# AC servo motor, 130 mm flange

**Who needs it**
- A maker of machine axes that supplies a large packaging-machine manufacturer. Its contract is renewed yearly against rival offers, so our motor must bolt in where others do now.
- Volume: 10,000 a year.

**Performance**
- 300 W: 2.86 N m at 1000 rpm, continuous at up to 40 °C ambient.
- Peak 8.6 N m; top speed 2000 rpm; runs on a 230 V three-phase servo drive.
- Rotor inertia 7 to 10 kg cm², to suit the drives' settings.
- Cogging below 3% of rated torque.
- Position known at power-up within one turn, in at least 500,000 steps.
- No brake.

**Must fit**
- Machine: 130 mm square flange, spigot 110 h7 x 6 mm, four M8 bolts on a 145 mm circle.
- Couplings: shaft end 22 h6, reaching 55 mm from the mounting face, 47 mm usable; key 8 x 7 x 36 mm; M6 end thread.
- Existing cables: MIL-DTL-5015 plugs, shell 20, four-pole for power and 17-pole for feedback. Feedback is 5 V and RS-485.

**Limits**
- At most 165 mm long behind the mounting face.
- Connectors on one side, reaching at most 130 mm from the axis.
- At most 7.5 kg.

**Loads and surroundings**
- 490 N radial at mid-key, 33 mm before the mounting face, with 100 N axial either way.
- Bearings good for 20,000 hours under these loads.
- IP65; insulation and earthing to IEC 60034-1.
- Shaft end and key protected in transport.

**Service**
- Bearings and shaft seal in standard sizes.
- The position sensor can be changed from the rear without taking out the rotor.

**Our shop and suppliers**
- We machine, wind and assemble. Suppliers offer sheet metal, plastics, forging, all kinds of casting, pressing, sintering, electronics, coating and catalogue parts.

# The design

## What the shaft asks of the bearings

The 490 N acts 33 mm before the mounting face. I put the bearing centres at 15 and 94 mm behind it, so the overhang is 48 mm and the span 79 mm. The front bearing carries 490 x 127 / 79 = 788 N and the rear one 490 x 48 / 79 = 298 N.

The couplings fix the shaft end at 22 mm. Its weakest section is the 21.4 mm grinding relief at the shoulder, 25 mm from the load: 12.3 N m there gives 13 MPa. Peak torque adds 4.5 MPa of shear. Even with a notch factor of 3 that makes 45 MPa, against about 250 for plain C45 in reversed bending. The seal's track needs 45 HRC, which isn't specified yet.

## Direct drive, short and wide

A smaller motor with a 3:1 gear would need only 1 N m, but would turn at 6000 rpm and put backlash between sensor and load. I drive the shaft directly.

The rotor is 68.5 mm across and the stack 48 mm long. Rated torque then asks 2.86 / (2π x 0.035² x 0.048) = 7.7 kPa of shear at the stator bore, modest for a motor without a fan. Torque goes with diameter squared, so a 50 mm rotor would need a 90 mm stack. That would take the motor from 147 to 189 mm, past the limit of 165.

## Twelve teeth, ten poles

One coil per tooth keeps the winding ends short. With eight poles the winding factor would be 0.866 and the rotor would cog 24 times a turn. Ten poles give 0.933 and 60 small steps. These lie 6° apart, so I set the two magnet rows 3° apart, and the main cogging of one row cancels that of the other. A single lamination does this: its key tab sits 1.5° off the pole pattern, and one stack is turned over.

Each tooth has 64 turns of 0.71 mm wire, four coils in series a phase. I estimate 0.6 mWb a pole. At 83 Hz this gives 4.44 x 83 x 256 x 0.933 x 0.0006 = 53 V a phase, or 92 V between lines.

- Torque constant: 3 x 53 / 105 = 1.5 N m/A.
- Rated torque takes 1.9 A, or 4.8 A/mm²; peak takes about 6 A when warm.
- At 2000 rpm the line voltage is 184 V without load. The drop in the winding must still be worked out against the drive's 230 V.

Both cores are stamped from 0.5 mm M400-50A sheet, 96 laminations each; at nearly a million of each a year, progressive dies are the only sensible route. Aramid liners and moulded PPS bobbin halves insulate the teeth. A circuit board ring behind the stator joins the 24 coil ends, which spares us hand-made splices.

## Inertia within the band

The core contributes about 4.0 kg cm², the twenty magnets 2.1, the two brass balance rings 1.2, and shaft and bearing rings about 1.1. The sum is 8.4. Ten holes in each lamination trim it. At 2000 rpm a 10 g magnet pulls outward with only 14 N; glue and a glass band hold it.

## One cup instead of a tube with two ends

An extruded tube with two end shields would add a second sealed joint, and would put one between mounting face and stator. I choose a die-cast A380 cup: flange, body, front bearing seat and connector pedestal in one piece. At 10,000 a year the die is justified. It asks for draft and even walls, so eight channels core out the thick shoulders. Mounting face, spigot and front bearing seat are turned in one chucking, so they run true to each other.

The corners are recessed for the M8 bolts. A 16 mm washer clears the body by 0.3 mm.

The stator is shrunk in, 0.01 to 0.16 mm tight. Over 60 K the aluminium outgrows the steel by about 0.07 mm on 120 mm, so a loose pair can slacken. A radial pin therefore keys the stack, and a set screw holds it lengthwise.

## Fixed in front, floating behind

The front bearing is a 6206. A cap in the spigot clamps its outer ring against a lip of the housing and also holds the shaft seal. If the bearing came in with the rotor, a plate behind it would need screws through the front wall, each with a seal of its own. The cap's flange stays 0.3 mm clear of the housing, so it always presses on the ring.

The rear 6204 floats, pushed forward by a 129 N wave spring. An inward push of 100 N is less than that. But the rear shoulder's general ±0.3 mm and a bearing 0.12 mm narrow can leave 129 x 1.38 / 1.8 = 99 N, so that shoulder needs a closer tolerance to keep the shaft seated. An outward pull adds up to 229 N. The front bearing's equivalent load is then 0.56 x 788 + 2.1 x 229 = 922 N. With a catalogue rating of 19.5 kN, that gives about 79,000 hours at 2000 rpm.

## A sensor that ignores the motor's tolerances

An optical disc with 1024 lines, interpolated 1024 times, gives 1,048,576 steps. It reads across a gap of 0.35 mm. With the disc on the motor shaft and the reader on the shield, that gap would depend on bearing seat, housing length, seal and shield. Heat alone would move it by 0.05 mm over 100 mm and 50 K.

So the encoder is a unit with two small 6801 bearings of its own. Its hub is clamped to the shaft's end by one M4 screw. A 0.3 mm spring-steel leaf keeps its die-cast frame from turning, yet lets it follow the shaft.

## Keeping water out and leads in

A lip seal closes the shaft, O-rings close cap and cover, a flat seal closes the shield joint, and a gasket sits under each connector. The O-rings are squeezed 20%.

The power connector stands on the housing's pedestal. Three leads plug into the board ring's tab, and the earth lead has its own screw. The shield is relieved by 2 mm over the tab's soldered pins, which leaves 4.5 mm of air. The feedback connector sits on the cover. Its harness has a loop, so it can be plugged in before the cover closes.

## Building and servicing it

1. Wind and varnish the stator, then shrink it into the warm housing.
2. Fit front bearing and cap. Press the rotor in from the rear, with a tube through the cap's 48 mm bore backing the inner ring. Then fit circlip and shaft seal.
3. Fit the rear shield. Its eight screws are spaced differently on each side, so it goes on one way only.
4. Connect the power leads and fit their connector.
5. Mount the bench-built encoder, store its angle offset and close the cover.
6. Push the LDPE guard over shaft and key.

To change the encoder, remove the cover, the harness plug, the dust label, the hub screw and two coupling screws. The new offset must then be stored with the shaft free to turn.

## Check against the brief

- **Rated and peak torque, 2000 rpm:** to be tested, since the 1.9 A, 6 A and 184 V rest on an estimated flux.
- **Continuous at 40 °C:** to be tested. About 24 W of warm copper loss over 0.07 m² at 10 W/m²K suggests a rise of 34 K, before iron loss and the flange's cooling.
- **Inertia:** met, about 8.4 kg cm² in a band of 7 to 10.
- **Cogging:** to be tested.
- **Position, 5 V and RS-485:** open. 1,048,576 steps exceed 500,000, and the harness has 5 V and a data pair, but the reading chip and RS-485 driver aren't in the model yet and must be chosen.
- **No brake:** met.
- **Flange, shaft end, cable plugs:** met as given.
- **Length:** met, 147 of 165 mm.
- **Connector reach:** met, 93 + 0.8 + 2.5 + 19 = 115.3 of 130 mm, both on one side.
- **Mass:** met at the declared 6.78 of 7.5 kg; my estimates by group add up to 6.2 kg, so it is to be weighed.
- **Shaft loads and 20,000 hours:** met for fatigue; the rear shoulder's tolerance is to be tightened, and grease life tested.
- **IP65 and IEC 60034-1:** to be tested.
- **Transport guard, standard bearings and seal, sensor change:** met.

Weak spots, still open:

- Shrinking in the stator opens the shield's pilot bore by a varying amount. The shield may have 0.12 mm of play or be 0.05 mm tight, and a tight one is drawn in by its screws. At full play, and with the seats' position tolerances, the rear bearing sits 0.11 mm off, a tilt of 5 minutes of arc over the span. Ball bearings bear 2 to 10, depending on load and clearance, so this is to be worked out; turning the pilot bore after shrinking would cut the tilt to about 4.
- The cap's screws take only 1 N m, because its flange does not seat. They depend on thread lock, whose hold in heat and vibration must be proven before release; else the flange needs a fitted shim to seat on.

design.py (build123d, millimetres) builds the pieces and their assembly, and ends with product, the parts list, where each made piece names the folder of its shop programs. Its other words: bodies: what moves as one, the first standing still; joins: how the copies of a body hold; joints: a tree, each at 0 in the pose drawn; loose: taken away before the rest moves; flexible: thin and springy; cables: drawn only; order: each copy with the way it comes from, and how far; show: about six seconds of the product at work; stands: false if it is held, hung or bolted down; mounted: what a wall, door or bench holds; part_of: the larger machine; in_place: wound, tied or threaded where it sits; carries: the load of its use; yearly: how many are made in a year; spec: the ratings, loads, sizes and flows of such a product; drives: what moves each axis; tools: tool points with their payload; tolerances: datums, sizes and fits that matter, by piece. Part 1 of 3:

FILE: design.py
"""AC servo motor, 130 mm flange: 300 W, 2.86 N m at 1000 rpm, 230 V, 12 slots and 10 poles, optical encoder.

Pieces are drawn with the motor's axis along z. In the motor's frame z runs rearward from the mounting face,
x points to the receptacles and y points up. Names that end in _Z are places along that axis.
"""

import math
from functools import cache

from build123d import *


# Mounting face: servo frame 130, bolt circle 145, spigot 110 h7, for four M8 bolts
FLANGE, FLANGE_T, FLANGE_R = 130, 11.5, 7
BOLT_CIRCLE, BOLT_HOLE = 145, 9
BOLT_SEAT, BOLT_SEAT_RIM = 7.5, 2.5  # the bolt heads lie in a shallow pocket behind each corner
SPIGOT_D, SPIGOT_H = 110, 6
RECESS_IN, RECESS_OUT, RECESS_DEPTH = 66, 94, 2.5

# Outside of housing and rear shield
SHIELD_Z, SHIELD_T = 95, 11
JOINT_T, JOINT_FITTED, JOINT_INSET = 0.5, 0.4, 0.2  # the flat seal between the two
SHOULDER, SHOULDER_R, CORNER_R = 42.5, 4, 10  # the corners are recessed for the bolts and their ISO 7089 washers, from this far off the axis
EDGE_R = 1
LABEL_L, LABEL_W, LABEL_T, LABEL_R, LABEL_Z = 51, 31, 0.2, 2, 38
HOUSING_L = SHIELD_Z - JOINT_FITTED

# Die castings and fits
STOCK = 0.5  # on machined faces
BODY_DRAFT, CORE_DRAFT, WALL_DRAFT, RIB_DRAFT = 0.5, 1, 1.5, 3
LEAD_IN, ROOT_R = 0.5, 0.8
EDGE_BREAK = 0.3  # on cut edges that a hand meets
BEARING_FIT, FLOAT_FIT, CORE_FIT, SHRINK_FIT, PILOT_PLAY = 0.01, 0.02, 0.04, 0.09, 0.04  # on the diameter
CORE_BORE_LIMITS, STATOR_RIM_LIMITS = [-0.05, 0.02], [-0.06, 0.05]  # as punched: both stacks are tight at either limit
CLEAR = {3: 3.5, 4: 4.5}  # clearance holes, ISO 273
PITCH = {3: 0.5, 4: 0.7, 6: 1}
RUN_OUT = 2  # pitches that a blind hole is drilled past its thread

# Bearings and seals, as (bore, outside, width)
FRONT_BEARING, FRONT_BEARING_Z = (30, 62, 16), 7  # 6206, fixed
REAR_BEARING, REAR_BEARING_Z = (20, 47, 14), 87  # 6204, floating
SEAL, SEAL_Z = (28, 52, 7), -5  # DIN 3760
SEAL_LEAD_IN = (25.3, 30)  # diameter and angle on the shaft, DIN 3760
CIRCLIP_GROOVE, CIRCLIP_T, CIRCLIP_SLOT = 28.6, 1.5, 1.6  # DIN 471
WAVE_WASHER, WAVES, WAVE_ROOM, WAVE_PRELOAD = (39, 46.6, 0.46), 4, 2, 0.4
CORD, GROOVE_DEPTH, GROOVE_W = 1.5, 1.17, 2  # ISO 3601 O-rings of retainer and cover, squeezed 20%
LIP_Z = FRONT_BEARING_Z + FRONT_BEARING[2]

# Bearing retainer: a cap in the spigot, which holds the shaft seal and clamps the bearing's outer ring against a lip of the housing
RETAINER_CIRCLE, RETAINER_SCREWS, RETAINER_PLAY = 80, 6, 0.4
RETAINER_T, RETAINER_GAP = 5.5, 0.3  # its flange stays clear of the housing, so that the pilot always presses on the bearing
RETAINER_PILOT, SHOULDER_BORE, SHOULDER_T = FRONT_BEARING[1] - PILOT_PLAY, 48, 2

# Inside of the housing
LIP_BORE, LIP_T, HUB_D, BOSS_D, RETAINER_BOSS = 55, 3, 70, 10, (8, 18.5)
FLOOR_Z, RIB_W, RIB_Z = 5, 4, 15
CHANNEL_FROM, CHANNEL_DEPTH, CHANNEL_WALL, CHANNEL_R = 14, 20, 3.2, 4  # eight channels core out the shoulders
PILOT_D, PILOT_Z, PILOT_H = 120.5, 84, 6
PILOT_GROWTH = 0.07  # the shrunk-in stator opens this bore, which is drawn as bored; the shield's pilot slides into it as opened
TIE_X, TIE_POST, TIE_COUNTERBORE = 58.5, 7.2, (8, 4.5)  # a screw in each channel
TIE_PITCHES = (53, 55, 57, 59)  # another on each side, so that no screw goes in unless the shield stands the right way round

# Receptacles: MIL-DTL-5015 box mount, shell 20, thread 1 1/4-18 UNEF
SOCKET_FLANGE, SOCKET_FLANGE_T, SOCKET_R, SOCKET_HOLES = 38.1, 2.5, 4, 29.4
SOCKET_BARREL, SOCKET_TAIL, SOCKET_CUP = (31.75, 19), (28.6, 7), 4
POWER_PIN_PITCH, SIGNAL_PIN_RINGS = 8.4, ((8.5, 11), (4.2, 5))
GASKET, GASKET_R, GASKET_BORE, GASKET_T, GASKET_FITTED = 38, 5.5, 30, 1, 0.8
PEDESTAL, PEDESTAL_X, PEDESTAL_Z, PEDESTAL_R = 40, 93, 76, 7.3
CAVITY, CAVITY_R, CAVITY_X = 32, 12.5, 63
TAB_ROOM, TAB_ROOM_Z, LID, LID_T = (67, 22), 82, (71.5, 31), 5  # reach and width of the slot for the connection ring's tab, and of its lid
PHASE_HEADER, PHASE_HEADER_X, PHASE_PITCH = (9.9, 18.65, 4.4), 55.5, 6  # Micro-Fit 3.0, every second way used
PHASE_PLUG, PHASE_PLUG_GRIP, LEAD_D = (14, 15.85, 3.4), 7, 1.7
PIN, PIN_HOLE, PIN_Z, PIN_BOSS_D, PIN_BOSS_X = (3, 8), 2.98, 76.5, 7, 66.8  # guides the stator in, and keys it
SET_SCREW, SET_SCREW_TIP, SET_SCREW_BOSS_D = (4, 6), 3.1, 8  # holds the stator along the axis if its shrink fit slackens when hot
EARTH_X, EARTH_Y, EARTH_Z, EARTH_WASHER = 70, 6, 68.5, (4.3, 8, 0.5)

# Rear shield
SHIELD_BORE, SHIELD_WEB, SHIELD_HUB_D, SHAFT_HOLE = 115, 4.5, 58, 17.5
RING_D, RING_BORE, RING_H = 73, 63, 5.5  # centres the cover
PIN_RELIEF, PIN_RELIEF_DEPTH = (9, 22), 2  # keeps the earthed shield away from the live pins of the phase header

# Encoder cover
COVER_Z = SHIELD_Z + SHIELD_T
COVER_D, COVER_L, COVER_DRAFT = 82, 41, 0.75
EAR_W, EAR_H, EAR_R, EAR_BLEND = 55, 82.5, 4, 2
COVER_SCREWS, COVER_RECESS_R, COVER_RECESS_DEPTH = (45, 71), 3.6, 7
COVER_END, PRY_NOTCH, COVER_PIN_D, COVER_PIN_DRAFT = 3.5, (8, 2, 1.5), 5.4, 1.8
PAD_X, PAD_W, PAD_HOLE = 42, 40, 30.5

# Stator
STATOR_D, STATOR_BORE, STACK_Z, STACK_L, SHEET = 120, 70, 32.5, 48, 0.5
SLOTS, TOOTH_W, SLOT_MOUTH = 12, 9, 2.8
SHOE_TIP, SHOE_BACK, YOKE_FLAT = 36.2, 36.9, 51.8  # from the axis
RIM_GROOVES, RIM_GROOVE_D, PIN_NOTCH = 6, 3, (3.1, 1.5)
LINER_T, LINER_TONGUE, OVERHANG = 0.25, 8.6, 2  # the liner's tongues and the wedge stand out of the stack
WEDGE_HEAD, WEDGE_STEM = (37.5, 6), (53.2, 0.6)  # reach from the axis and width
BOBBIN_WALL, BOBBIN_ROOF, BOBBIN_SKIRT, BOBBIN_PLAY = 1, 1.6, 6, 0.05
INNER_CHEEK, OUTER_CHEEK = (17.4, 5.5), (26.2, 9)  # width and height
COIL_BUILD, WIRE_D = (2.85, 6.3), 0.71  # 64 turns fill 45% of it with copper, and leave 2.7 for the winding needle
POST_D, POST_H, POST_X, POST_PITCH, WIRE_NOTCH = 3, 6.5, 52.9, 8, 1
COIL_PIN, COIL_PIN_HOLE = (1, 9), (0.96, 3.5)  # diameter and length
LINK_RING, LINK_TAB, BOARD_T = (84, 112), (64, 19), 1.6
PHASE_PAD_X, PIN_PAD_HOLE = 56.5, 1.3
LAYERS = round(STACK_L / SHEET)
TOOTH_ANGLES = [(k + 0.5) * 360 / SLOTS for k in range(SLOTS)]
LINK_RING_Z = STACK_Z + STACK_L + OUTER_CHEEK[1]

# Rotor
POLES, CORE_D, CORE_BORE, STAGGER = 10, 60, 34, 3
MAGNET_W, MAGNET_T, CROWN_R, BAND_T = 17.2, 4, 11.5, 0.25
POLE_RIB, CORE_TAB = (1, 0.6), (4.9, 1.7)  # width and height
CORE_HOLE_D, CORE_HOLE_CIRCLE = 4, 47
BALANCE_D, BALANCE_T, BALANCE_HOLE_D, BALANCE_CIRCLE = 64, 5, 5, 52
BALANCE_BORE = 33.98  # tighter than the core, since brass grows more when warm
ROW_L = STACK_L / 2

# Shaft: end 22 h6 with a key of form A to DIN 6885, one size wider than the table gives, and an M6 centre hole
SHAFT_D, SHAFT_L, SHAFT_USABLE = 22, 55, 47
KEY, KEY_Z = (8, 7, 36), -33
KEYWAY_L, KEYWAY_W, KEYWAY_DEPTH = 36.2, 7.97, 4  # 8 P9
KEY_ANGLE = 15
END_THREAD, HUB_THREAD = (6, 20), (4, 11)  # size and depth
JOURNAL_Z, COLLAR_D, NECK_D, STUB_D = 3, 38, 26, 15
TANG_D, TANG_L = 9, 6.5
RELIEF, TAB_SLOT = (2, 0.3), (5, 2)  # width and depth
COLLAR_Z = STACK_Z - BALANCE_T
NECK_Z = STACK_Z + STACK_L + BALANCE_T

# Shaft guard
GUARD_D, GUARD_L, GUARD_TIP_R, GUARD_RIM = 26, 57, 3.5, (37, 1.5)
GUARD_RIB_H, GUARD_RIB_W, GUARD_RIB_L, GUARD_RIB_R = 16.2, 12.4, 53, 6
GUARD_WALL, GUARD_GRIP, GRIP_RIB = 1.4, 0.15, (1.2, 25)  # three ribs grip the shaft's tip

# Encoder: a unit with bearings of its own, which rides on the shaft; a leaf coupling keeps it from turning.
# Its disc's run-out and air gap thus hang on no size of the motor. Its heights count from the shaft's last shoulder.
ENCODER_Z = 107
ENCODER_BEARING, ENCODER_SPACER, ENCODER_WASHER = (12, 21, 5), (12.2, 14.5, 2), (17.5, 20.8, 0.25)  # two 6801
HUB_GAP, HUB_NECK, HUB_FLANGE, HUB_PILOT, HUB_SCREW_SEAT = 0.2, 2, (24, 1.5), 14, (8, 10)
DISC_D, DISC_T, DISC_PLAY, TRACK_R, OPTIC_ANGLE = 42, 1, 0.2, 17.5, 120  # the play lets the tracks be centred before the glue sets
AIR_GAP, CHIP_H = 0.35, 0.95
FRAME_D, FRAME_WALL, FRAME_FLOOR, FRAME_DRAFT = 60, 1.5, (4, 6), 2
FRAME_BOSS, FRAME_LIP_BORE = (26, 0.5, 13.3), 19  # diameter, from, to
FOOT_D, FOOT_TOP, DRIVER_NOTCH = 6.5, 8.5, 7.4
ENCODER_SCREW_R, ENCODER_SCREW_ANGLES = 26.5, (60, 140, 290)  # uneven, so that the board fits one way
COUPLING_Z, COUPLING_T, COUPLING_PLATE, COUPLING_BORE = 2, 0.3, 37, 29
COUPLING_PAD, COUPLING_PAD_AT, LINK_W, LINK_ROOT = 7, (12, 23.5), 1.5, 4
LED_CAN, LED_FLANGE, LED_SEAT, LED_REACH, LED_PITCH = (4.7, 6.2), 5.4, 8.3, 7, 2.54  # TO-46
BOARD_D, BOARD_HOLE, DUST_LABEL_D, HEADER_X = 61, 9, 12, 16
HEADER, PLUG, PLUG_PITCH, PLUG_WAYS = (4.3, 9.5, 4.1), (3, 7.5, 5.7), 1.25, 5  # JST GH
HARNESS_D, LOOP_R, LOOP_REACH = 0.9, 3, 18  # slack of the harness
FRAME_LIP_Z = 2 * ENCODER_BEARING[2] + ENCODER_SPACER[2]
DISC_Z = FRAME_LIP_Z + HUB_NECK + HUB_FLANGE[1]
BOARD_Z = DISC_Z + DISC_T + AIR_GAP + CHIP_H


def tan(degrees):
    return math.tan(math.radians(degrees))


def polar(r, degrees):
    return r * math.cos(math.radians(degrees)), r * math.sin(math.radians(degrees))


def turned(point, degrees):
    """A point of the xy plane, turned about the axis."""
    return polar(math.hypot(*point), math.degrees(math.atan2(point[1], point[0])) + degrees)


def corners(width, height):
    return [(x * width / 2, y * height / 2) for x, y in ((1, 1), (-1, 1), (-1, -1), (1, -1))]


def section(points):
    """A half section through (radius, z) points, to revolve about z; a third number rounds that corner."""
    with BuildSketch(Plane.XZ) as sketch:
        with BuildLine():
            Polyline(*[point[:2] for point in points], close=True)
        make_face()
        for r, z, radius in (point for point in points if len(point) > 2):
            fillet(sketch.vertices().sort_by_distance((r, z, 0))[0], radius)
    return sketch.sketch


def side(x, z):
    """A plane that faces the receptacles; its own y runs along the motor's axis."""
    return Plane((x, 0, z), x_dir=(0, 1, 0), z_dir=(1, 0, 0))


def tapped_hole(size, depth):
    """Half section of a blind thread that runs down from z = 0."""
    core, drilled = (size - PITCH[size]) / 2, depth + RUN_OUT * PITCH[size]
    return section([(0, 0), (size / 2, 0), (size / 2, -depth), (core, -depth), (core, -drilled), (0, -drilled - core * tan(20))])


@cache
def tap(size, depth):
    with BuildPart() as hole:
        revolve(tapped_hole(size, depth), Axis.Z)
    return hole.part


def body_outline(z, inset=0):
    """The outline of housing and shield at z: a square whose corners are recessed."""
    less = z * tan(BODY_DRAFT) + inset
    half, shoulder = FLANGE / 2 - less, SHOULDER - less
    with BuildSketch() as sketch:
        Rectangle(2 * half, 2 * shoulder)
        Rectangle(2 * shoulder, 2 * half)
        fillet([v for v in sketch.vertices() if max(abs(v.X), abs(v.Y)) < shoulder + 1], CORNER_R + less)
        fillet([v for v in sketch.vertices() if max(abs(v.X), abs(v.Y)) > half - 1], SHOULDER_R - less)
    return sketch.sketch


def ear(reach, width, radius):
    """A strip from the axis toward the receptacles."""
    with BuildSketch() as sketch:
        RectangleRounded(reach, width, radius, align=(Align.MIN, Align.CENTER))
    return sketch.sketch


# ---------------------------------------------------------------- castings

RETAINER_HOLES = [polar(RETAINER_CIRCLE / 2, k * 360 / RETAINER_SCREWS) for k in range(RETAINER_SCREWS)]
BOLT_HOLES = [polar(BOLT_CIRCLE / 2, 45 + 90 * k) for k in range(4)]
TIES = [(way * pitch / 2, 90 * k) for k, pitch in enumerate(TIE_PITCHES) for way in (1, -1)]  # place along a side, and that side's angle
TIE_HOLES = [turned((TIE_X, y), angle) for y, angle in TIES]
COUPLING_R = math.hypot(*COUPLING_PAD_AT)
COUPLING_HOLES = [polar(COUPLING_R, 90 * k) for k in range(4)]
ANCHORS, FEET = COUPLING_HOLES[::2], COUPLING_HOLES[1::2]  # on the shield, and on the encoder's frame
RECESS_Z = RECESS_DEPTH - SPIGOT_H
RETAINER_BACK_Z = RECESS_Z + RETAINER_T
RECESS_FLOOR_Z = RETAINER_BACK_Z + RETAINER_GAP
SOCKET_THREAD, EARTH_THREAD, TIE_THREAD, RETAINER_THREAD = (3, 5.5), (4, 6), (4, 11), (4, 11.5)  # size and depth
COVER_THREAD, ENCODER_THREAD = (3, 7), (3, 7.5)


def cored_hole(diameter, depth, draft=2.5):
    """What a tapered pin leaves, from z = 0 down."""
    with BuildPart() as pin:
        revolve(section([(0, 0), (diameter / 2, 0), (diameter / 2 - depth * tan(draft), -depth), (0, -depth)]), Axis.Z)
    return pin.part


def countersink(diameter):
    """Breaks the mouth of a hole that runs down from z = 0."""
    return cored_hole(diameter + 2 * EDGE_BREAK, 1, 45)


def o_ring_groove(pilot, z):
    """Half section of the groove in a pilot of that diameter."""
    floor, outside = pilot / 2 - GROOVE_DEPTH, pilot / 2 + GROOVE_DEPTH
    return section([(floor, z - GROOVE_W / 2), (outside, z - GROOVE_W / 2), (outside, z + GROOVE_W / 2), (floor, z + GROOVE_W / 2)])


def channel_mouths():
    """The eight channels in the shoulders, at the joint between housing and shield."""
    less = HOUSING_L * tan(BODY_DRAFT) + CHANNEL_WALL
    reach, depth = SHOULDER - less, FLANGE / 2 - less
    with BuildSketch() as mouths:
        with PolarLocations(depth - CHANNEL_DEPTH / 2, 4), GridLocations(0, CHANNEL_FROM + reach, 1, 2):
            RectangleRounded(CHANNEL_DEPTH, reach - CHANNEL_FROM, CHANNEL_R)
    return mouths.sketch


def tie_bosses(size):
    """A post round each tie screw, run into the outer wall of its channel."""
    with BuildSketch() as bosses:
        for y, angle in TIES:
            with Locations(Rot(0, 0, angle) * Pos(TIE_X + size / 2, y)):
                SlotCenterToCenter(size, size)
    return bosses.sketch


@cache
def housing_core():
    """The room inside the housing, as cast: the bore with its channels and the tab's slot, round the bearing hub, the bosses and the ribs."""
    mouth, top, hub_top = STATOR_D / 2 - STOCK + 0.3, HOUSING_L + STOCK, LIP_Z + LIP_T
    with BuildPart() as channels:
        extrude(Pos(0, 0, top) * channel_mouths(), amount=FLOOR_Z - top, taper=CORE_DRAFT)
        fillet(channels.edges().group_by(Axis.Z)[0], 1)
        extrude(Pos(0, 0, top) * tie_bosses(TIE_POST), amount=-top, taper=-BODY_DRAFT, mode=Mode.SUBTRACT)
    with BuildPart() as bosses:
        with BuildSketch(Plane.XY.offset(RETAINER_BOSS[1])):
            with PolarLocations((RETAINER_CIRCLE - RETAINER_BOSS[0]) / 2, RETAINER_SCREWS):
                SlotCenterToCenter(RETAINER_BOSS[0], RETAINER_BOSS[0])
        extrude(amount=FLOOR_Z - 1 - RETAINER_BOSS[1], taper=-2.5)
        fillet(bosses.edges().group_by(Axis.Z)[-1], EDGE_R)
    with BuildPart() as core:
        revolve(section([
            (0, top), (mouth, top), (mouth - (top - FLOOR_Z) * tan(CORE_DRAFT), FLOOR_Z, 1),
            (HUB_D / 2 + 0.9, FLOOR_Z, 1.5), (HUB_D / 2, hub_top, 1), (0, hub_top)]), Axis.Z)
        add(channels.part)
        add(bosses.part, mode=Mode.SUBTRACT)
        fillet(core.edges(Select.NEW), ROOT_R)
        with BuildSketch(Plane.XY.offset(FLOOR_Z - 1)):
            with PolarLocations(FLANGE / 2 - 12, 2):
                Rectangle(22, RIB_W)
            with PolarLocations((HUB_D / 2 + FLANGE / 2) / 2 - 1, 2, 90):
                Rectangle(FLANGE / 2 - HUB_D / 2, RIB_W)
            with PolarLocations((HUB_D / 2 + FLANGE / 2) / 2 - 1, 4, 45):
                Rectangle(FLANGE / 2 - HUB_D / 2, RIB_W)
        extrude(amount=RIB_Z - FLOOR_Z + 1, taper=2.5, mode=Mode.SUBTRACT)
        fillet(core.edges(Select.NEW), ROOT_R)
        extrude(Pos(0, 0, top) * ear(*TAB_ROOM, 2), amount=TAB_ROOM_Z - top, taper=2.5)
        with Locations(*[(*at, top) for at in TIE_HOLES]):
            add(cored_hole(TIE_THREAD[0] - 0.8, 6, RIB_DRAFT + 0.3))
    return core.part


@cache
def housing_casting():
    front, top, floor = -SPIGOT_H - STOCK, HOUSING_L + STOCK, RECESS_FLOOR_Z - STOCK
    recess, bearing = RECESS_OUT / 2 - STOCK + 0.3, FRONT_BEARING[1] / 2 - STOCK + 0.2
    pedestal = side(PEDESTAL_X + STOCK, PEDESTAL_Z)
    with BuildPart() as casting:
        # Flange, body and spigot
        with BuildSketch(Plane.XY.offset(-STOCK)):
            RectangleRounded(FLANGE + 2 * STOCK * tan(BODY_DRAFT), FLANGE + 2 * STOCK * tan(BODY_DRAFT), FLANGE_R)
        extrude(amount=FLANGE_T + STOCK, taper=BODY_DRAFT)
        fillet(casting.edges().group_by(Axis.Z)[-1], EDGE_R)
        with BuildSketch(Plane.XY.offset(FLANGE_T)):
            RectangleRounded(FLANGE - 2 * BOLT_SEAT_RIM, FLANGE - 2 * BOLT_SEAT_RIM, FLANGE_R - BOLT_SEAT_RIM)
        extrude(amount=BOLT_SEAT - FLANGE_T, taper=10, mode=Mode.SUBTRACT)
        fillet(casting.edges(Select.LAST).group_by(Axis.Z)[0], ROOT_R)
        extrude(Pos(0, 0, -STOCK) * body_outline(-STOCK), amount=top + STOCK, taper=BODY_DRAFT)
        revolve(section([(0, -STOCK), (SPIGOT_D / 2 + STOCK, -STOCK), (SPIGOT_D / 2 + STOCK - 0.2, front), (0, front)]), Axis.Z)
        with Locations(*[(*at, BOLT_SEAT) for at in BOLT_HOLES]):
            add(cored_hole(BOLT_HOLE - STOCK, BOLT_SEAT + STOCK, RIB_DRAFT + 0.2), mode=Mode.SUBTRACT)
            add(countersink(BOLT_HOLE), mode=Mode.SUBTRACT)  # cast in, since the body keeps a chamfer mill from this side
        # Pedestal of the power receptacle, run out at the joint face, with the bosses of earth screw, stator pin and set screw
        with BuildSketch(pedestal):
            with Locations((0, PEDESTAL_R)):
                RectangleRounded(PEDESTAL, PEDESTAL + 2 * PEDESTAL_R, PEDESTAL_R)
        extrude(amount=CAVITY_X - 1 - PEDESTAL_X, taper=-CORE_DRAFT)
        split(bisect_by=Plane.XY.offset(top), keep=Keep.BOTTOM)
        chamfer(casting.edges().group_by(Axis.Z)[-1].filter_by_position(Axis.X, FLANGE / 2, PEDESTAL_X), STOCK + EDGE_R)
        with BuildSketch(pedestal):
            RectangleRounded(CAVITY, CAVITY, CAVITY_R)
        extrude(amount=CAVITY_X - PEDESTAL_X - STOCK, taper=1.8, mode=Mode.SUBTRACT)
        fillet(casting.edges(Select.LAST).group_by(Axis.X)[0], ROOT_R)
        for x, y, z, diameter in ((EARTH_X, EARTH_Y, EARTH_Z, BOSS_D - 1), (PIN_BOSS_X, 0, PIN_Z, PIN_BOSS_D), (PIN_BOSS_X, -EARTH_Y, EARTH_Z, SET_SCREW_BOSS_D)):
            with BuildSketch(side(x, z)):
                with Locations((y, 0)):
                    Circle(diameter / 2)
            extrude(amount=CAVITY_X - x - 1, taper=-RIB_DRAFT)
        add(housing_core(), mode=Mode.SUBTRACT)
        # Recess of the retainer, bearing bore and lip, and cored leads of the retainer's threads
        revolve(section([(0, front), (recess, front), (recess - 0.3, floor, LEAD_IN), (bearing, floor), (bearing - 0.65, LIP_Z - STOCK, ROOT_R),
                         (LIP_BORE / 2 + 0.1, LIP_Z - STOCK), (LIP_BORE / 2 - 0.1, LIP_Z + LIP_T), (0, LIP_Z + LIP_T)]), Axis.Z, mode=Mode.SUBTRACT)
        with Locations(*[Pos(*at, floor) * Rot(180, 0, 0) for at in RETAINER_HOLES]):
            add(cored_hole(RETAINER_THREAD[0] - 0.8, 6, RIB_DRAFT + 0.3), mode=Mode.SUBTRACT)
    return casting.part


FRONT_SEAT, REAR_SEAT, ENCODER_SEAT = FRONT_BEARING[1] + BEARING_FIT, REAR_BEARING[1] + FLOAT_FIT, ENCODER_BEARING[1] + FLOAT_FIT
HOUSING_SPIGOT = [(SPIGOT_D / 2 - LEAD_IN, -SPIGOT_H), (SPIGOT_D / 2, LEAD_IN - SPIGOT_H), (SPIGOT_D / 2, 0)]
HOUSING_RECESS = [(RECESS_OUT / 2 + LEAD_IN, -SPIGOT_H), (RECESS_OUT / 2, LEAD_IN - SPIGOT_H), (RECESS_OUT / 2, RECESS_FLOOR_Z)]
HOUSING_BEARING_BORE = [(FRONT_SEAT / 2 + LEAD_IN, RECESS_FLOOR_Z), (FRONT_SEAT / 2, RECESS_FLOOR_Z + 2 * LEAD_IN), (FRONT_SEAT / 2, LIP_Z)]
HOUSING_STATOR_BORE = [(PILOT_D / 2 + 0.3, HOUSING_L), (PILOT_D / 2, HOUSING_L - 0.8), (PILOT_D / 2, PILOT_Z + 1),
                       (STATOR_D / 2, PILOT_Z), (STATOR_D / 2, STACK_Z)]


def make_housing():
    with BuildPart() as housing:
        add(housing_casting())
        # Turned from the front in one chucking: mounting face, spigot, recess and bearing seat
        revolve(section([(0, -FLANGE_T), (FLANGE, -FLANGE_T), (FLANGE, 0), *HOUSING_SPIGOT[::-1], *HOUSING_RECESS, *HOUSING_BEARING_BORE, (0, LIP_Z)]),
                Axis.Z, mode=Mode.SUBTRACT)
        # Turned from the rear: joint face, pilot and stator seat
        revolve(section([(0, COVER_Z), (FLANGE, COVER_Z), (FLANGE, HOUSING_L), *HOUSING_STATOR_BORE, (0, STACK_Z)]), Axis.Z, mode=Mode.SUBTRACT)
        with Locations(Plane.XY.offset(FLANGE_T + 1)), Locations(*BOLT_HOLES):
            Hole(BOLT_HOLE / 2, FLANGE_T + 2)
        with Locations(*[Pos(*at, RECESS_FLOOR_Z) * Rot(180, 0, 0) for at in RETAINER_HOLES]):
            add(tap(*RETAINER_THREAD), mode=Mode.SUBTRACT)
        with Locations(*[(*at, HOUSING_L) for at in TIE_HOLES]):
            add(tap(*TIE_THREAD), mode=Mode.SUBTRACT)
        # Face and threads of the pedestal, and the two threads and the pin hole on its floor
        split(bisect_by=side(PEDESTAL_X, PEDESTAL_Z), keep=Keep.BOTTOM)
        with Locations(side(PEDESTAL_X, PEDESTAL_Z)), Locations(*corners(SOCKET_HOLES, SOCKET_HOLES)):
            add(tap(*SOCKET_THREAD), mode=Mode.SUBTRACT)
        with Locations(side(EARTH_X, EARTH_Z)), Locations((EARTH_Y, 0)):
            add(tap(*EARTH_THREAD), mode=Mode.SUBTRACT)
        with Locations(side(PIN_BOSS_X, EARTH_Z)), Locations((-EARTH_Y, 0)):
            Hole(SET_SCREW[0] / 2, PIN[1])
        with Locations(side(PIN_BOSS_X, PIN_Z)):
            CounterSinkHole(PIN_HOLE / 2, PIN_HOLE / 2 + 0.3, PIN[1], 90)
        # Broken edges: the bolt holes, the rim of the mounting face, and that of the pedestal where its gasket leaves it open
        with Locations(*[Pos(*at) * Rot(180, 0, 0) for at in BOLT_HOLES]):
            add(countersink(BOLT_HOLE), mode=Mode.SUBTRACT)
        mounting_face = housing.faces().filter_by(Axis.Z).filter_by_position(Axis.Z, -STOCK, STOCK)[0]
        chamfer(mounting_face.outer_wire().edges(), EDGE_BREAK)
        pedestal_face = housing.faces().sort_by(Axis.X)[-1]
        chamfer(pedestal_face.outer_wire().edges().filter_by_position(Axis.Z, 0, PEDESTAL_Z + PEDESTAL_R), EDGE_BREAK)
    return housing.part


# The shield's own z = 0 is its joint face.
SHIELD_HUB_Z = REAR_BEARING_Z - SHIELD_Z
POCKET_Z = SHIELD_HUB_Z + REAR_BEARING[2] + WAVE_ROOM
RING_GROOVE_Z = SHIELD_T + RING_H / 2
ANCHOR_Z = ENCODER_Z + COUPLING_Z - SHIELD_Z
SHIELD_PILOT_D = PILOT_D + PILOT_GROWTH - PILOT_PLAY
SHIELD_PILOT = [(SHIELD_PILOT_D / 2 - LEAD_IN, -PILOT_H), (SHIELD_PILOT_D / 2, LEAD_IN - PILOT_H), (SHIELD_PILOT_D / 2, 0)]
SHIELD_BEARING_BORE = [(REAR_SEAT / 2 + LEAD_IN, SHIELD_HUB_Z), (REAR_SEAT / 2, SHIELD_HUB_Z + 2 * LEAD_IN), (REAR_SEAT / 2, POCKET_Z)]
SHIELD_RING = [((RING_D - PILOT_PLAY) / 2 - LEAD_IN, SHIELD_T + RING_H), ((RING_D - PILOT_PLAY) / 2, SHIELD_T + RING_H - LEAD_IN), ((RING_D - PILOT_PLAY) / 2, SHIELD_T)]
SHIELD_ENCODER_SEAT = [(RING_BORE / 2 + LEAD_IN, SHIELD_T + RING_H), (RING_BORE / 2, SHIELD_T + RING_H - LEAD_IN), (RING_BORE / 2, ANCHOR_Z)]


def pin_relief():
    """The room in the shield over the soldered pins of the phase header."""
    with BuildPart() as relief:
        with BuildSketch(Plane.XY.offset(-STOCK)):
            with Locations((PHASE_PAD_X, 0)):
                RectangleRounded(*PIN_RELIEF, 2)
        extrude(amount=PIN_RELIEF_DEPTH + STOCK, taper=RIB_DRAFT)
        fillet(relief.edges().group_by(Axis.Z)[-1], ROOT_R)
    return relief.part


@cache
def shield_casting():
    web, ring_top, bearing = SHIELD_T - SHIELD_WEB, SHIELD_T + RING_H + STOCK, REAR_BEARING[1] / 2 - STOCK + 0.1
    with BuildPart() as pockets:
        extrude(Pos(0, 0, -PILOT_H - STOCK) * channel_mouths(), amount=web + PILOT_H + STOCK, taper=RIB_DRAFT)
        fillet(pockets.edges().group_by(Axis.Z)[-1], 1)
        extrude(Pos(0, 0, -STOCK) * tie_bosses(TIE_COUNTERBORE[0] + 3.5), amount=SHIELD_T, taper=-RIB_DRAFT, mode=Mode.SUBTRACT)
    with BuildPart() as casting:
        extrude(Pos(0, 0, -SHIELD_Z - STOCK) * body_outline(-STOCK), amount=COVER_Z + STOCK, taper=BODY_DRAFT)
        split(bisect_by=Plane.XY.offset(-STOCK))
        fillet(casting.edges().group_by(Axis.Z)[-1], EDGE_R)
        # Lid of the slot in the housing's pedestal
        extrude(Pos(0, 0, -STOCK) * ear(*LID, SHOULDER_R), amount=LID_T + STOCK, taper=FRAME_DRAFT)
        # Pilot, web, bearing hub and the cover's ring
        with BuildSketch():
            Circle(SHIELD_BORE / 2 + 1)
        extrude(amount=2 * SHIELD_T, both=True, mode=Mode.SUBTRACT)
        revolve(section([
            (PILOT_D / 2 + STOCK + 0.2, -STOCK), (PILOT_D / 2 + STOCK - 0.1, -PILOT_H - STOCK), (SHIELD_BORE / 2, -PILOT_H - STOCK),
            (SHIELD_BORE / 2 - 0.7, web, 1.5), (SHIELD_HUB_D / 2 + 0.8, web, 1.5),
            (SHIELD_HUB_D / 2, SHIELD_HUB_Z - STOCK), (bearing, SHIELD_HUB_Z - STOCK), (bearing - 0.45, POCKET_Z - STOCK, 0.5),
            (SHAFT_HOLE / 2, POCKET_Z - STOCK), (SHAFT_HOLE / 2 + 0.4, SHIELD_T),
            (RING_BORE / 2 - STOCK - 0.3, SHIELD_T, ROOT_R), (RING_BORE / 2 - STOCK + 0.1, ring_top),
            (RING_D / 2 + STOCK - 0.1, ring_top), (RING_D / 2 + STOCK + 0.2, SHIELD_T), (SHIELD_BORE / 2 + 2, SHIELD_T)]), Axis.Z)
        # The channels of the housing run on into the shield, and part its pilot into lugs. One is left out for the tab of the connection ring
        add(pockets.part, mode=Mode.SUBTRACT)
        with Locations((PILOT_D / 2, 0, -STOCK)):
            Box(CHANNEL_DEPTH, 3 * CHANNEL_FROM, SHIELD_T, align=(Align.CENTER, Align.CENTER, Align.MAX), mode=Mode.SUBTRACT)
        with BuildSketch(Plane.XY.offset(web + 1)):
            with PolarLocations((SHIELD_HUB_D + SHIELD_BORE) / 4, 8):
                Rectangle((SHIELD_BORE - SHIELD_HUB_D) / 2 + 3, RIB_W)
        extrude(amount=-web, taper=RIB_DRAFT)
        fillet(casting.edges(Select.NEW), 0.5)
        add(pin_relief(), mode=Mode.SUBTRACT)
        # Bosses under the threads of the cover, and those of the encoder's coupling
        with BuildSketch(Plane.XY.offset(web + 1)):
            with Locations(*corners(*COVER_SCREWS)):
                Circle(BOSS_D / 2 - 1)
        extrude(amount=-web - STOCK, taper=RIB_DRAFT)
        fillet(casting.edges(Select.NEW), ROOT_R)
        with BuildSketch(Plane.XY.offset(ANCHOR_Z + STOCK)):
            with PolarLocations(COUPLING_R, len(ANCHORS)):
                Circle(FOOT_D / 2)
                Rectangle(RING_BORE / 2 + 1 - COUPLING_R, FOOT_D, align=(Align.MIN, Align.CENTER))
        extrude(amount=SHIELD_T - 1 - ANCHOR_Z - STOCK, taper=-RIB_DRAFT)
        with Locations(*[(*at, SHIELD_T) for at in TIE_HOLES]):
            add(cored_hole(TIE_COUNTERBORE[0] - 0.3, TIE_COUNTERBORE[1] - STOCK, 4), mode=Mode.SUBTRACT)
    return casting.part


def make_rear_shield():
    with BuildPart() as shield:
        add(shield_casting())
        # Turned from the front in one chucking: pilot, joint face and bearing seat
        revolve(section([(0, -SHIELD_T), (FLANGE, -SHIELD_T), (FLANGE, 0), *SHIELD_PILOT[::-1], (RING_D / 2, -PILOT_H), (RING_D / 2, SHIELD_HUB_Z),
                         *SHIELD_BEARING_BORE, (0, POCKET_Z)]), Axis.Z, mode=Mode.SUBTRACT)
        # Turned from the rear: the cover's ring and the coupling's bosses
        revolve(section([(0, 2 * SHIELD_T), (RING_D / 2 + 2, 2 * SHIELD_T), (RING_D / 2 + 2, SHIELD_T), *SHIELD_RING[::-1], *SHIELD_ENCODER_SEAT, (0, ANCHOR_Z)]),
                Axis.Z, mode=Mode.SUBTRACT)
        revolve(o_ring_groove(RING_D - PILOT_PLAY, RING_GROOVE_Z), Axis.Z, mode=Mode.SUBTRACT)
        with Locations(Plane.XY.offset(SHIELD_T)):
            with Locations(*TIE_HOLES):
                CounterBoreHole(CLEAR[4] / 2, TIE_COUNTERBORE[0] / 2, TIE_COUNTERBORE[1], SHIELD_T + 1)
                add(countersink(TIE_COUNTERBORE[0]), mode=Mode.SUBTRACT)
            with Locations(*corners(*COVER_SCREWS)):
                add(tap(*COVER_THREAD), mode=Mode.SUBTRACT)
        with Locations(*[(*at, ANCHOR_Z) for at in ANCHORS]):
            add(tap(*COVER_THREAD), mode=Mode.SUBTRACT)
    return shield.part


# The cover's own z = 0 is its mouth.
COVER_BORE = [(RING_D / 2 + LEAD_IN, 0), (RING_D / 2, 1.2), (RING_D / 2, RING_H + 0.3)]


@cache
def cover_core():
    """The room inside the cover, as cast."""
    mouth, end = RING_D / 2 - STOCK + 0.1, COVER_L - COVER_END
    inner = mouth - end * tan(WALL_DRAFT)
    with BuildPart() as core:
        revolve(section([(0, -STOCK), (mouth, -STOCK), (inner, end), (0, end)]), Axis.Z)
        fillet(core.edges().group_by(Axis.Z)[-1], 1.5)
    return core.part


@cache
def pry_notches():
    """A screwdriver's blade goes in under each ear, and lifts the cover off its O-ring."""
    width, depth, height = PRY_NOTCH
    with BuildPart() as notches:
        with BuildSketch(Plane.XY.offset(-STOCK)):
            with GridLocations(0, EAR_H, 1, 2):
                RectangleRounded(width, 2 * depth, 1)
        extrude(amount=height + STOCK, taper=5)
    return notches.part


@cache
def cover_pins():
    """The screw holes are cored, and take the bulk out of the ears."""
    length = COVER_L - COVER_RECESS_DEPTH + STOCK
    with BuildPart() as pins:
        with Locations(*[Pos(*at, -STOCK) * Rot(180, 0, 0) for at in corners(*COVER_SCREWS)]):
            add(cored_hole(COVER_PIN_D, length, COVER_PIN_DRAFT))
    return pins.part


@cache
def cover_casting():
    with BuildPart() as casting:
        with BuildSketch(Plane.XY.offset(-STOCK)) as outline:
            Circle(COVER_D / 2)
            RectangleRounded(EAR_W, EAR_H, EAR_R)
            fillet([v for v in outline.vertices() if abs(math.hypot(v.X, v.Y) - COVER_D / 2) < 0.01 and abs(v.Y) > 1], EAR_BLEND)
            add(ear(PAD_X + STOCK + 0.35, PAD_W, 2))  # pad of the feedback receptacle
        extrude(amount=COVER_L + STOCK, taper=COVER_DRAFT)
        fillet(casting.edges().group_by(Axis.Z)[-1], EDGE_R)
        add(cover_core(), mode=Mode.SUBTRACT)
        add(pry_notches(), mode=Mode.SUBTRACT)
        add(cover_pins(), mode=Mode.SUBTRACT)
        with BuildSketch(side(PAD_X + 2 * STOCK, COVER_L / 2)):
            Circle(PAD_HOLE / 2)
        extrude(amount=-14, taper=2.5, mode=Mode.SUBTRACT)
        # The screw heads lie in open recesses at the corners of the ears
        with BuildSketch(Plane.XY.offset(COVER_L - COVER_RECESS_DEPTH)):
            with Locations(*corners(*(size + 2 * COVER_RECESS_R for size in COVER_SCREWS))):
                RectangleRounded(4 * COVER_RECESS_R, 4 * COVER_RECESS_R, COVER_RECESS_R)
        extrude(amount=COVER_RECESS_DEPTH, taper=-FRAME_DRAFT, mode=Mode.SUBTRACT)
    return casting.part


def make_encoder_cover():
    with BuildPart() as cover:
        add(cover_casting())
        revolve(section([(0, -2), (COVER_D, -2), (COVER_D, 0), *COVER_BORE, (0, COVER_BORE[-1][1])]), Axis.Z, mode=Mode.SUBTRACT)
        with Locations(*corners(*COVER_SCREWS)):
            Hole(CLEAR[3] / 2, COVER_L)
        split(bisect_by=side(PAD_X, COVER_L / 2), keep=Keep.BOTTOM)
        with Locations(side(PAD_X, COVER_L / 2)), Locations(*corners(SOCKET_HOLES, SOCKET_HOLES)):
            add(tap(*SOCKET_THREAD), mode=Mode.SUBTRACT)
    return cover.part


# The retainer is drawn in the motor's frame.
RETAINER_R, RETAINER_GROOVE_Z = (RECESS_OUT - RETAINER_PLAY) / 2, (RECESS_FLOOR_Z + FRONT_BEARING_Z) / 2 - 0.2
SEAL_STOP_Z = SEAL_Z + SEAL[2]
RETAINER_BOSS_OUTLINE = [(RECESS_IN / 2 - LEAD_IN, -SPIGOT_H), (RECESS_IN / 2, LEAD_IN - SPIGOT_H), (RECESS_IN / 2, RECESS_Z),
                         (RETAINER_R - 0.3, RECESS_Z), (RETAINER_R, RECESS_Z + 0.3), (RETAINER_R, RETAINER_BACK_Z)]
RETAINER_SEAL_BORE = [(SEAL[1] / 2 + 0.3, -SPIGOT_H), (SEAL[1] / 2, 0.8 - SPIGOT_H), (SEAL[1] / 2, SEAL_STOP_Z),
                      (SHOULDER_BORE / 2, SEAL_STOP_Z), (SHOULDER_BORE / 2, SEAL_STOP_Z + SHOULDER_T)]
RETAINER_PILOT_OUTLINE = [(RETAINER_PILOT / 2 - 0.3, FRONT_BEARING_Z), (RETAINER_PILOT / 2, FRONT_BEARING_Z - 0.3), (RETAINER_PILOT / 2, RETAINER_BACK_Z)]
RETAINER_RELIEF = [(LIP_BORE / 2 + 0.3, FRONT_BEARING_Z), (LIP_BORE / 2, FRONT_BEARING_Z - 0.3), (LIP_BORE / 2, SEAL_STOP_Z + SHOULDER_T)]


@cache
def retainer_casting():
    """With stock all over, and its screw holes cored."""
    front, face, back, end = -SPIGOT_H - STOCK, RECESS_Z - STOCK, RETAINER_BACK_Z + STOCK, FRONT_BEARING_Z + STOCK
    stop, relief, least, most = SEAL_STOP_Z - STOCK, SEAL_STOP_Z + SHOULDER_T + STOCK, STOCK - 0.15, STOCK + 0.2
    with BuildPart() as casting:
        revolve(section([
            (SEAL[1] / 2 - least, front), (RECESS_IN / 2 + least, front), (RECESS_IN / 2 + most, face, ROOT_R), (RETAINER_R + most, face), (RETAINER_R + least, back),
            (RETAINER_PILOT / 2 + most, back, ROOT_R), (RETAINER_PILOT / 2 + least, end), (LIP_BORE / 2 - least, end), (LIP_BORE / 2 - most, relief, ROOT_R),
            (SHOULDER_BORE / 2 - least, relief), (SHOULDER_BORE / 2 - most, stop), (SEAL[1] / 2 - most - 0.1, stop, ROOT_R)]), Axis.Z)
        with Locations(*[(*at, back) for at in RETAINER_HOLES]):
            add(cored_hole(CLEAR[4] - 0.3, back - face, RIB_DRAFT + 0.8), mode=Mode.SUBTRACT)
    return casting.part


def make_bearing_retainer():
    with BuildPart() as retainer:
        revolve(section([*RETAINER_BOSS_OUTLINE, *RETAINER_PILOT_OUTLINE[::-1], *RETAINER_RELIEF, *RETAINER_SEAL_BORE[::-1]]), Axis.Z)
        revolve(o_ring_groove(RETAINER_PILOT, RETAINER_GROOVE_Z), Axis.Z, mode=Mode.SUBTRACT)
        with Locations(*RETAINER_HOLES):
            Hole(CLEAR[4] / 2)
    return retainer.part


# ---------------------------------------------------------------- stator

def slot_corners():
    """Corners (x, y, radius) of the slot that lies along +x."""
    half = 180 / SLOTS
    upper = [(STATOR_BORE / 2 - 2, SLOT_MOUTH / 2, 0.3), (SHOE_TIP, SLOT_MOUTH / 2, 0.3),
             (*turned((SHOE_BACK, -TOOTH_W / 2), half), 0.3), (*turned((YOKE_FLAT, -TOOTH_W / 2), half), 0.3)]
    return [*[(x, -y, r) for x, y, r in upper], (YOKE_FLAT / math.cos(math.radians(half)), 0, 1), *upper[::-1]]


@cache
def slot_outline():
    with BuildSketch() as slot:
        Polygon(*[corner[:2] for corner in slot_corners()], align=None)
        for x, y, radius in slot_corners():
            fillet(slot.vertices().sort_by_distance((x, y, 0))[0], radius)
    return slot.sketch


def make_stator_lamination():
    with BuildPart() as lamination:
        with BuildSketch():
            Circle((STATOR_D + SHRINK_FIT) / 2)
            Circle(STATOR_BORE / 2, mode=Mode.SUBTRACT)
            with PolarLocations(0, SLOTS):
                add(slot_outline(), mode=Mode.SUBTRACT)
            with PolarLocations(STATOR_D / 2 + 0.5, RIM_GROOVES, TOOTH_ANGLES[0]):
                Circle(RIM_GROOVE_D / 2, mode=Mode.SUBTRACT)
            with Locations((STATOR_D / 2, 0)):
                RectangleRounded(2 * PIN_NOTCH[1], PIN_NOTCH[0], 0.3, mode=Mode.SUBTRACT)
        extrude(amount=SHEET)
    return lamination.part


@cache
def lined_slot():
    """The room that the liner leaves in a slot."""
    with BuildSketch() as room:
        offset(slot_outline(), -LINER_T)
    return room.sketch


def make_slot_liner():
    """One sheet, from shoe to shoe and from end to end of the stack; z = 0 is the middle of the stack."""
    with BuildSketch() as paper:
        add(slot_outline())
        add(lined_slot(), mode=Mode.SUBTRACT)
        Rectangle(2 * WEDGE_HEAD[0], SLOT_MOUTH + 0.8, mode=Mode.SUBTRACT)
    with BuildPart() as liner:
        extrude(paper.sketch, amount=STACK_L / 2, both=True)
        with BuildSketch():
            add(paper.sketch)
            with Locations((YOKE_FLAT, 0)):
                Rectangle(LINER_TONGUE, LINER_TONGUE, mode=Mode.INTERSECT)
        extrude(amount=STACK_L / 2 + OVERHANG, both=True)
    return liner.part


def make_slot_wedge():
    """Its head shuts the slot's mouth, and its stem parts the two coils."""
    with BuildPart() as wedge:
        with BuildSketch():
            for reach, width in (WEDGE_HEAD, WEDGE_STEM):
                Rectangle(reach, width, align=(Align.MIN, Align.CENTER))
            Rectangle(2 * (SHOE_TIP + 1.5 * LINER_T), STATOR_BORE, mode=Mode.SUBTRACT)
            add(lined_slot(), mode=Mode.INTERSECT)
        extrude(amount=STACK_L / 2 + OVERHANG, both=True)
    return wedge.part


BOBBIN_ROOM = LINER_T + BOBBIN_PLAY
BOBBIN_IN, BOBBIN_OUT, BOBBIN_W = SHOE_BACK + BOBBIN_ROOM, YOKE_FLAT - BOBBIN_ROOM, TOOTH_W + 2 * (BOBBIN_ROOM + BOBBIN_WALL)
POSTS = [(POST_X, way * POST_PITCH / 2) for way in (-1, 1)]


def make_bobbin_half():
    """Sits on a tooth that lies along +x; z = 0 is the end of the stack, and the skirts lap into the slot liners."""
    cheeks = [(BOBBIN_IN + BOBBIN_WALL / 2, *INNER_CHEEK), (BOBBIN_OUT - BOBBIN_WALL / 2, *OUTER_CHEEK)]
    middle, length = (BOBBIN_IN + BOBBIN_OUT) / 2, BOBBIN_OUT - BOBBIN_IN
    with BuildPart() as bobbin:
        with BuildSketch():
            with Locations((middle, 0)):
                Rectangle(length - BOBBIN_WALL, BOBBIN_W)
        extrude(amount=BOBBIN_ROOF)
        fillet(bobbin.edges().filter_by(Axis.X).group_by(Axis.Z)[-1], BOBBIN_WALL)
        for x, width, height in cheeks:
            with BuildSketch():
                with Locations((x, 0)):
                    Rectangle(BOBBIN_WALL, width)
            extrude(amount=height, taper=BODY_DRAFT)
            chamfer(bobbin.edges().filter_by(Axis.X).filter_by_position(Axis.Z, height - 0.1, height + 0.1), 3)
        with BuildSketch():
            with Locations((middle, 0)):
                Rectangle(length, BOBBIN_W)
            for x, width, _ in cheeks:
                with Locations((x, 0)):
                    Rectangle(BOBBIN_WALL, width)
            with Locations((middle, 0)):
                Rectangle(2 * length, TOOTH_W + 2 * BOBBIN_ROOM, mode=Mode.SUBTRACT)
        extrude(amount=-BOBBIN_SKIRT, taper=BODY_DRAFT)
        # Posts of the terminal pins, and the notches that lead the wire's ends to them
        with BuildSketch():
            with Locations(*POSTS):
                Circle(POST_D / 2)
                Rectangle(POST_X - cheeks[1][0], POST_D, align=(Align.MAX, Align.CENTER))
        extrude(amount=POST_H, taper=BODY_DRAFT)
        with Locations(*[(*at, POST_H) for at in POSTS]):
            Hole(COIL_PIN_HOLE[0] / 2, COIL_PIN_HOLE[1])
        with BuildSketch(Plane.XY.offset(POST_H)):
            with Locations(*[(cheeks[1][0], y) for _, y in POSTS]):
                Rectangle(2 * BOBBIN_WALL, WIRE_NOTCH)
        extrude(amount=OUTER_CHEEK[1] - POST_H, taper=-RIB_DRAFT, mode=Mode.SUBTRACT)
    return bobbin.part


def make_coil():
    """The winding of a tooth that lies along +x, with its two ends wrapped round their pins; z = 0 is the middle of the stack."""
    # The turns are drawn as one solid, with their varnish
    ends, height = (BOBBIN_IN + BOBBIN_WALL, BOBBIN_OUT - BOBBIN_WALL), STACK_L + 2 * BOBBIN_ROOF
    wraps = STACK_L / 2 + POST_H + 0.1
    with BuildPart() as coil:
        for x, build in zip(ends, COIL_BUILD):
            with BuildSketch(side(x, 0)):
                RectangleRounded(BOBBIN_W + 2 * build, height + 2 * build, BOBBIN_WALL + build)
        loft(ruled=True)
        with BuildSketch(side(BOBBIN_IN, 0)):
            RectangleRounded(BOBBIN_W, height, BOBBIN_WALL)
        extrude(amount=BOBBIN_OUT - BOBBIN_IN, mode=Mode.SUBTRACT)
        with BuildSketch(side(ends[1] - BOBBIN_WALL, wraps + WIRE_D / 2 + 0.05)):
            with GridLocations(POST_PITCH, 0, 2, 1):
                Circle(WIRE_D / 2)
        extrude(amount=POST_X - ends[1] + BOBBIN_WALL)
        with Locations(*[(*at, wraps) for at in POSTS]):
            Cylinder(COIL_PIN[0] / 2 + WIRE_D, 3 * WIRE_D, align=(Align.CENTER, Align.CENTER, Align.MIN))
            Cylinder((COIL_PIN[0] + PILOT_PLAY) / 2, 3 * WIRE_D, align=(Align.CENTER, Align.CENTER, Align.MIN), mode=Mode.SUBTRACT)
    return coil.part


COIL_ENDS = [[turned(post, angle) for post in POSTS] for angle in TOOTH_ANGLES]
COIL_PINS = [end for pair in COIL_ENDS for end in pair]
PHASE_PADS = [(PHASE_PAD_X, k * PHASE_PITCH) for k in (-1, 0, 1)]


def make_connection_ring():
    with BuildPart() as ring:
        with BuildSketch():
            Circle(LINK_RING[1] / 2)
            add(ear(*LINK_TAB, 1))
            Circle(LINK_RING[0] / 2, mode=Mode.SUBTRACT)
            with Locations(*COIL_PINS, *PHASE_PADS):
                Circle(PIN_PAD_HOLE / 2, mode=Mode.SUBTRACT)
        extrude(amount=BOARD_T)
    return ring.part

# ---------------------------------------------------------------- rotor

# The shaft is drawn in the motor's frame, with its keyways toward +x.
SHOULDER_Z, STUB_Z = SHAFT_USABLE - SHAFT_L, REAR_BEARING_Z + REAR_BEARING[2]
SHAFT_END_Z = ENCODER_Z + TANG_L
SHAFT_FRONT = [(SHAFT_D, -SHAFT_L, SHOULDER_Z), (SEAL[0], SHOULDER_Z, JOURNAL_Z),
               (FRONT_BEARING[0] + BEARING_FIT, JOURNAL_Z, LIP_Z), (COLLAR_D, LIP_Z, COLLAR_Z)]  # diameter, from, to
SHAFT_REAR = [(TANG_D - PILOT_PLAY / 2, SHAFT_END_Z, ENCODER_Z), (STUB_D, ENCODER_Z, STUB_Z), (REAR_BEARING[0] + BEARING_FIT, STUB_Z, REAR_BEARING_Z),
              (NECK_D, REAR_BEARING_Z, NECK_Z), (CORE_BORE + CORE_FIT, NECK_Z, COLLAR_Z)]
SHAFT_RELIEFS = [(SHAFT_D, SHOULDER_Z - RELIEF[0]), (FRONT_BEARING[0], LIP_Z - RELIEF[0]), (CORE_BORE, COLLAR_Z), (REAR_BEARING[0], REAR_BEARING_Z)]
TAB_SLOT_ENDS = (STACK_Z - 0.5, NECK_Z + 0.5)


def shaft_steps(steps):
    """The outline of steps that rise from one end of the shaft, each with its lead-in."""
    points = []
    for diameter, start, end in steps:
        rise = (SEAL[0] - SEAL_LEAD_IN[0]) / 2 if diameter == SEAL[0] else LEAD_IN
        run = rise / tan(SEAL_LEAD_IN[1]) if diameter == SEAL[0] else 2 * LEAD_IN
        points += [(diameter / 2 - rise, start), (diameter / 2, start + math.copysign(run, end - start)), (diameter / 2, end)]
    return points


def make_shaft():
    with BuildPart() as shaft:
        revolve(section([(0, -SHAFT_L), *shaft_steps(SHAFT_FRONT), *shaft_steps(SHAFT_REAR)[::-1], (0, SHAFT_END_Z)]), Axis.Z)
        # Grinding reliefs and the circlip groove
        grooves = [(d - 2 * RELIEF[1], z, RELIEF[0]) for d, z in SHAFT_RELIEFS] + [(CIRCLIP_GROOVE, FRONT_BEARING_Z - CIRCLIP_SLOT, CIRCLIP_SLOT)]
        for floor, z, width in grooves:
            revolve(section([(floor / 2, z), (COLLAR_D, z), (COLLAR_D, z + width), (floor / 2, z + width)]), Axis.Z, mode=Mode.SUBTRACT)
        with BuildSketch(side(SHAFT_D / 2 - KEYWAY_DEPTH, KEY_Z)):
            SlotOverall(KEYWAY_L, KEYWAY_W, rotation=90)
        extrude(amount=KEY[1], mode=Mode.SUBTRACT)
        with BuildSketch(side(CORE_BORE / 2 - TAB_SLOT[1], 0)):
            SlotCenterPoint((0, sum(TAB_SLOT_ENDS) / 2), (0, TAB_SLOT_ENDS[0]), TAB_SLOT[0])
        extrude(amount=2 * TAB_SLOT[1], mode=Mode.SUBTRACT)
        # Each end has a thread, whose countersink is the centre for grinding
        for end, way, thread in ((-SHAFT_L, -1, END_THREAD), (SHAFT_END_Z, 1, HUB_THREAD)):
            with Locations(Plane((0, 0, end), z_dir=(0, 0, way))):
                add(tap(*thread), mode=Mode.SUBTRACT)
                CounterSinkHole(1, thread[0] / 2 + LEAD_IN, 1, 60)
    return shaft.part


POLE_ANGLES = [STAGGER / 2 + k * 360 / POLES for k in range(POLES)]  # from the key tab: the second stack is turned over


def make_rotor_lamination():
    with BuildPart() as lamination:
        with BuildSketch():
            Circle(CORE_D / 2)
            with PolarLocations(CORE_D / 2, POLES, POLE_ANGLES[0] + 180 / POLES):
                Rectangle(2 * POLE_RIB[1], POLE_RIB[0])
            with PolarLocations(CORE_HOLE_CIRCLE / 2, POLES, POLE_ANGLES[0]):
                Circle(CORE_HOLE_D / 2, mode=Mode.SUBTRACT)
            Circle(CORE_BORE / 2, mode=Mode.SUBTRACT)
            with Locations((CORE_BORE / 2, 0)):
                Rectangle(2 * CORE_TAB[1], CORE_TAB[0])
        extrude(amount=SHEET)
    return lamination.part


CROWN_CENTRE = CORE_D / 2 + MAGNET_T - CROWN_R


def make_magnet():
    """A bread-loaf arc that thins toward its edges. The finished rotor is magnetised, north and south in turn."""
    with BuildPart() as magnet:
        with BuildSketch():
            with Locations((CROWN_CENTRE, 0)):
                Circle(CROWN_R)
            Rectangle(2 * CORE_D, MAGNET_W, mode=Mode.INTERSECT)
            Circle(CORE_D / 2, mode=Mode.SUBTRACT)
        extrude(amount=ROW_L)
    return magnet.part


def make_magnet_band():
    """Tape drawn tight over the crowns of one row."""
    with BuildSketch() as centres:
        RegularPolygon(CROWN_CENTRE, POLES)
    with BuildPart() as band:
        with BuildSketch():
            offset(centres.sketch, CROWN_R + BAND_T)
            offset(centres.sketch, CROWN_R, mode=Mode.SUBTRACT)
        extrude(amount=ROW_L)
    return band.part


BALANCE_HOLES = [polar(BALANCE_CIRCLE / 2, k * 360 / POLES) for k in range(POLES)]


def make_balance_ring():
    """Its holes take the balancing putty."""
    with BuildPart() as ring:
        with BuildSketch():
            Circle(BALANCE_D / 2)
            Circle(BALANCE_BORE / 2, mode=Mode.SUBTRACT)
        extrude(amount=BALANCE_T)
        chamfer(ring.edges().filter_by(GeomType.CIRCLE), LEAD_IN)
        with Locations(*BALANCE_HOLES):
            Hole(BALANCE_HOLE_D / 2)
    return ring.part


def guard_form(inset):
    """The guard's outside, or with an inset the room in it; z = 0 is its mouth, and the rib over the key lies toward +x."""
    with BuildPart() as form:
        with BuildSketch():
            Circle(GUARD_D / 2 - inset)
        extrude(amount=GUARD_L - inset, taper=BODY_DRAFT)
        fillet(form.edges().group_by(Axis.Z)[-1], GUARD_TIP_R - inset)
        with BuildPart() as rib:
            with BuildSketch():
                Rectangle(GUARD_RIB_H - inset, GUARD_RIB_W - 2 * inset, align=(Align.MIN, Align.CENTER))
            extrude(amount=GUARD_RIB_L - inset, taper=BODY_DRAFT)
            fillet(rib.edges().group_by(Axis.Z)[-1].sort_by(Axis.X)[-1], GUARD_RIB_R - inset)
            fillet([edge for edge in rib.edges() if edge.center().Z > 1 and edge.center().X > 1 and abs(edge.center().Y) > 1], 2.2 - inset)
    return form.part


@cache
def guard_core():
    """The room in the guard, less the ribs that grip, each with a ramp."""
    crest, start = SHAFT_D / 2 - GUARD_GRIP, GUARD_L - GRIP_RIB[1]
    with BuildPart() as rib:
        extrude(section([(GUARD_D / 2, start - 10), (crest + (SHAFT_USABLE - start) * tan(BODY_DRAFT), start),
                         (crest + (SHAFT_USABLE - GUARD_L) * tan(BODY_DRAFT), GUARD_L), (GUARD_D / 2, GUARD_L)]), GRIP_RIB[0] / 2, both=True)
    with BuildPart() as core:
        add(guard_form(GUARD_WALL))
        with PolarLocations(0, 3, 60):
            add(rib.part, mode=Mode.SUBTRACT)
    return core.part


def make_shaft_guard():
    with BuildPart() as guard:
        with BuildSketch():
            Circle(GUARD_RIM[0] / 2)
        extrude(amount=GUARD_RIM[1], taper=CORE_DRAFT)
        add(guard_form(0))
        add(guard_core(), mode=Mode.SUBTRACT)
    return guard.part


# ---------------------------------------------------------------- encoder

ENCODER_HOLES = [polar(ENCODER_SCREW_R, angle) for angle in ENCODER_SCREW_ANGLES]
OPTIC_AT = polar(TRACK_R, OPTIC_ANGLE)
LED_LEADS = [turned((TRACK_R + LED_REACH, way * LED_PITCH / 2), OPTIC_ANGLE) for way in (-1, 1)]
FOOT_Z = COUPLING_Z + COUPLING_T
FRAME_BORE = [(ENCODER_SEAT / 2 + 0.3, FRAME_BOSS[1]), (ENCODER_SEAT / 2, FRAME_BOSS[1] + 0.3), (ENCODER_SEAT / 2, FRAME_LIP_Z),
              (FRAME_LIP_BORE / 2, FRAME_LIP_Z), (FRAME_LIP_BORE / 2, FRAME_BOSS[2])]


def driver_notches():
    """They let a key down to the coupling's screws in the shield."""
    with BuildSketch() as notches:
        with PolarLocations(COUPLING_R + DRIVER_NOTCH / 2, len(ANCHORS)):
            SlotCenterToCenter(DRIVER_NOTCH, DRIVER_NOTCH)
    return notches.sketch


@cache
def frame_notches():
    with BuildPart() as notches:
        extrude(Pos(0, 0, FRAME_FLOOR[0]) * driver_notches(), amount=BOARD_Z + STOCK - FRAME_FLOOR[0], taper=-RIB_DRAFT)
    return notches.part


@cache
def frame_cup():
    """All that lies within the outside of the frame's wall, as cast."""
    with BuildPart() as cup:
        with BuildSketch(Plane.XY.offset(FRAME_FLOOR[0])):
            Circle(FRAME_D / 2)
        extrude(amount=BOARD_Z + STOCK - FRAME_FLOOR[0], taper=-FRAME_DRAFT)
    return cup.part
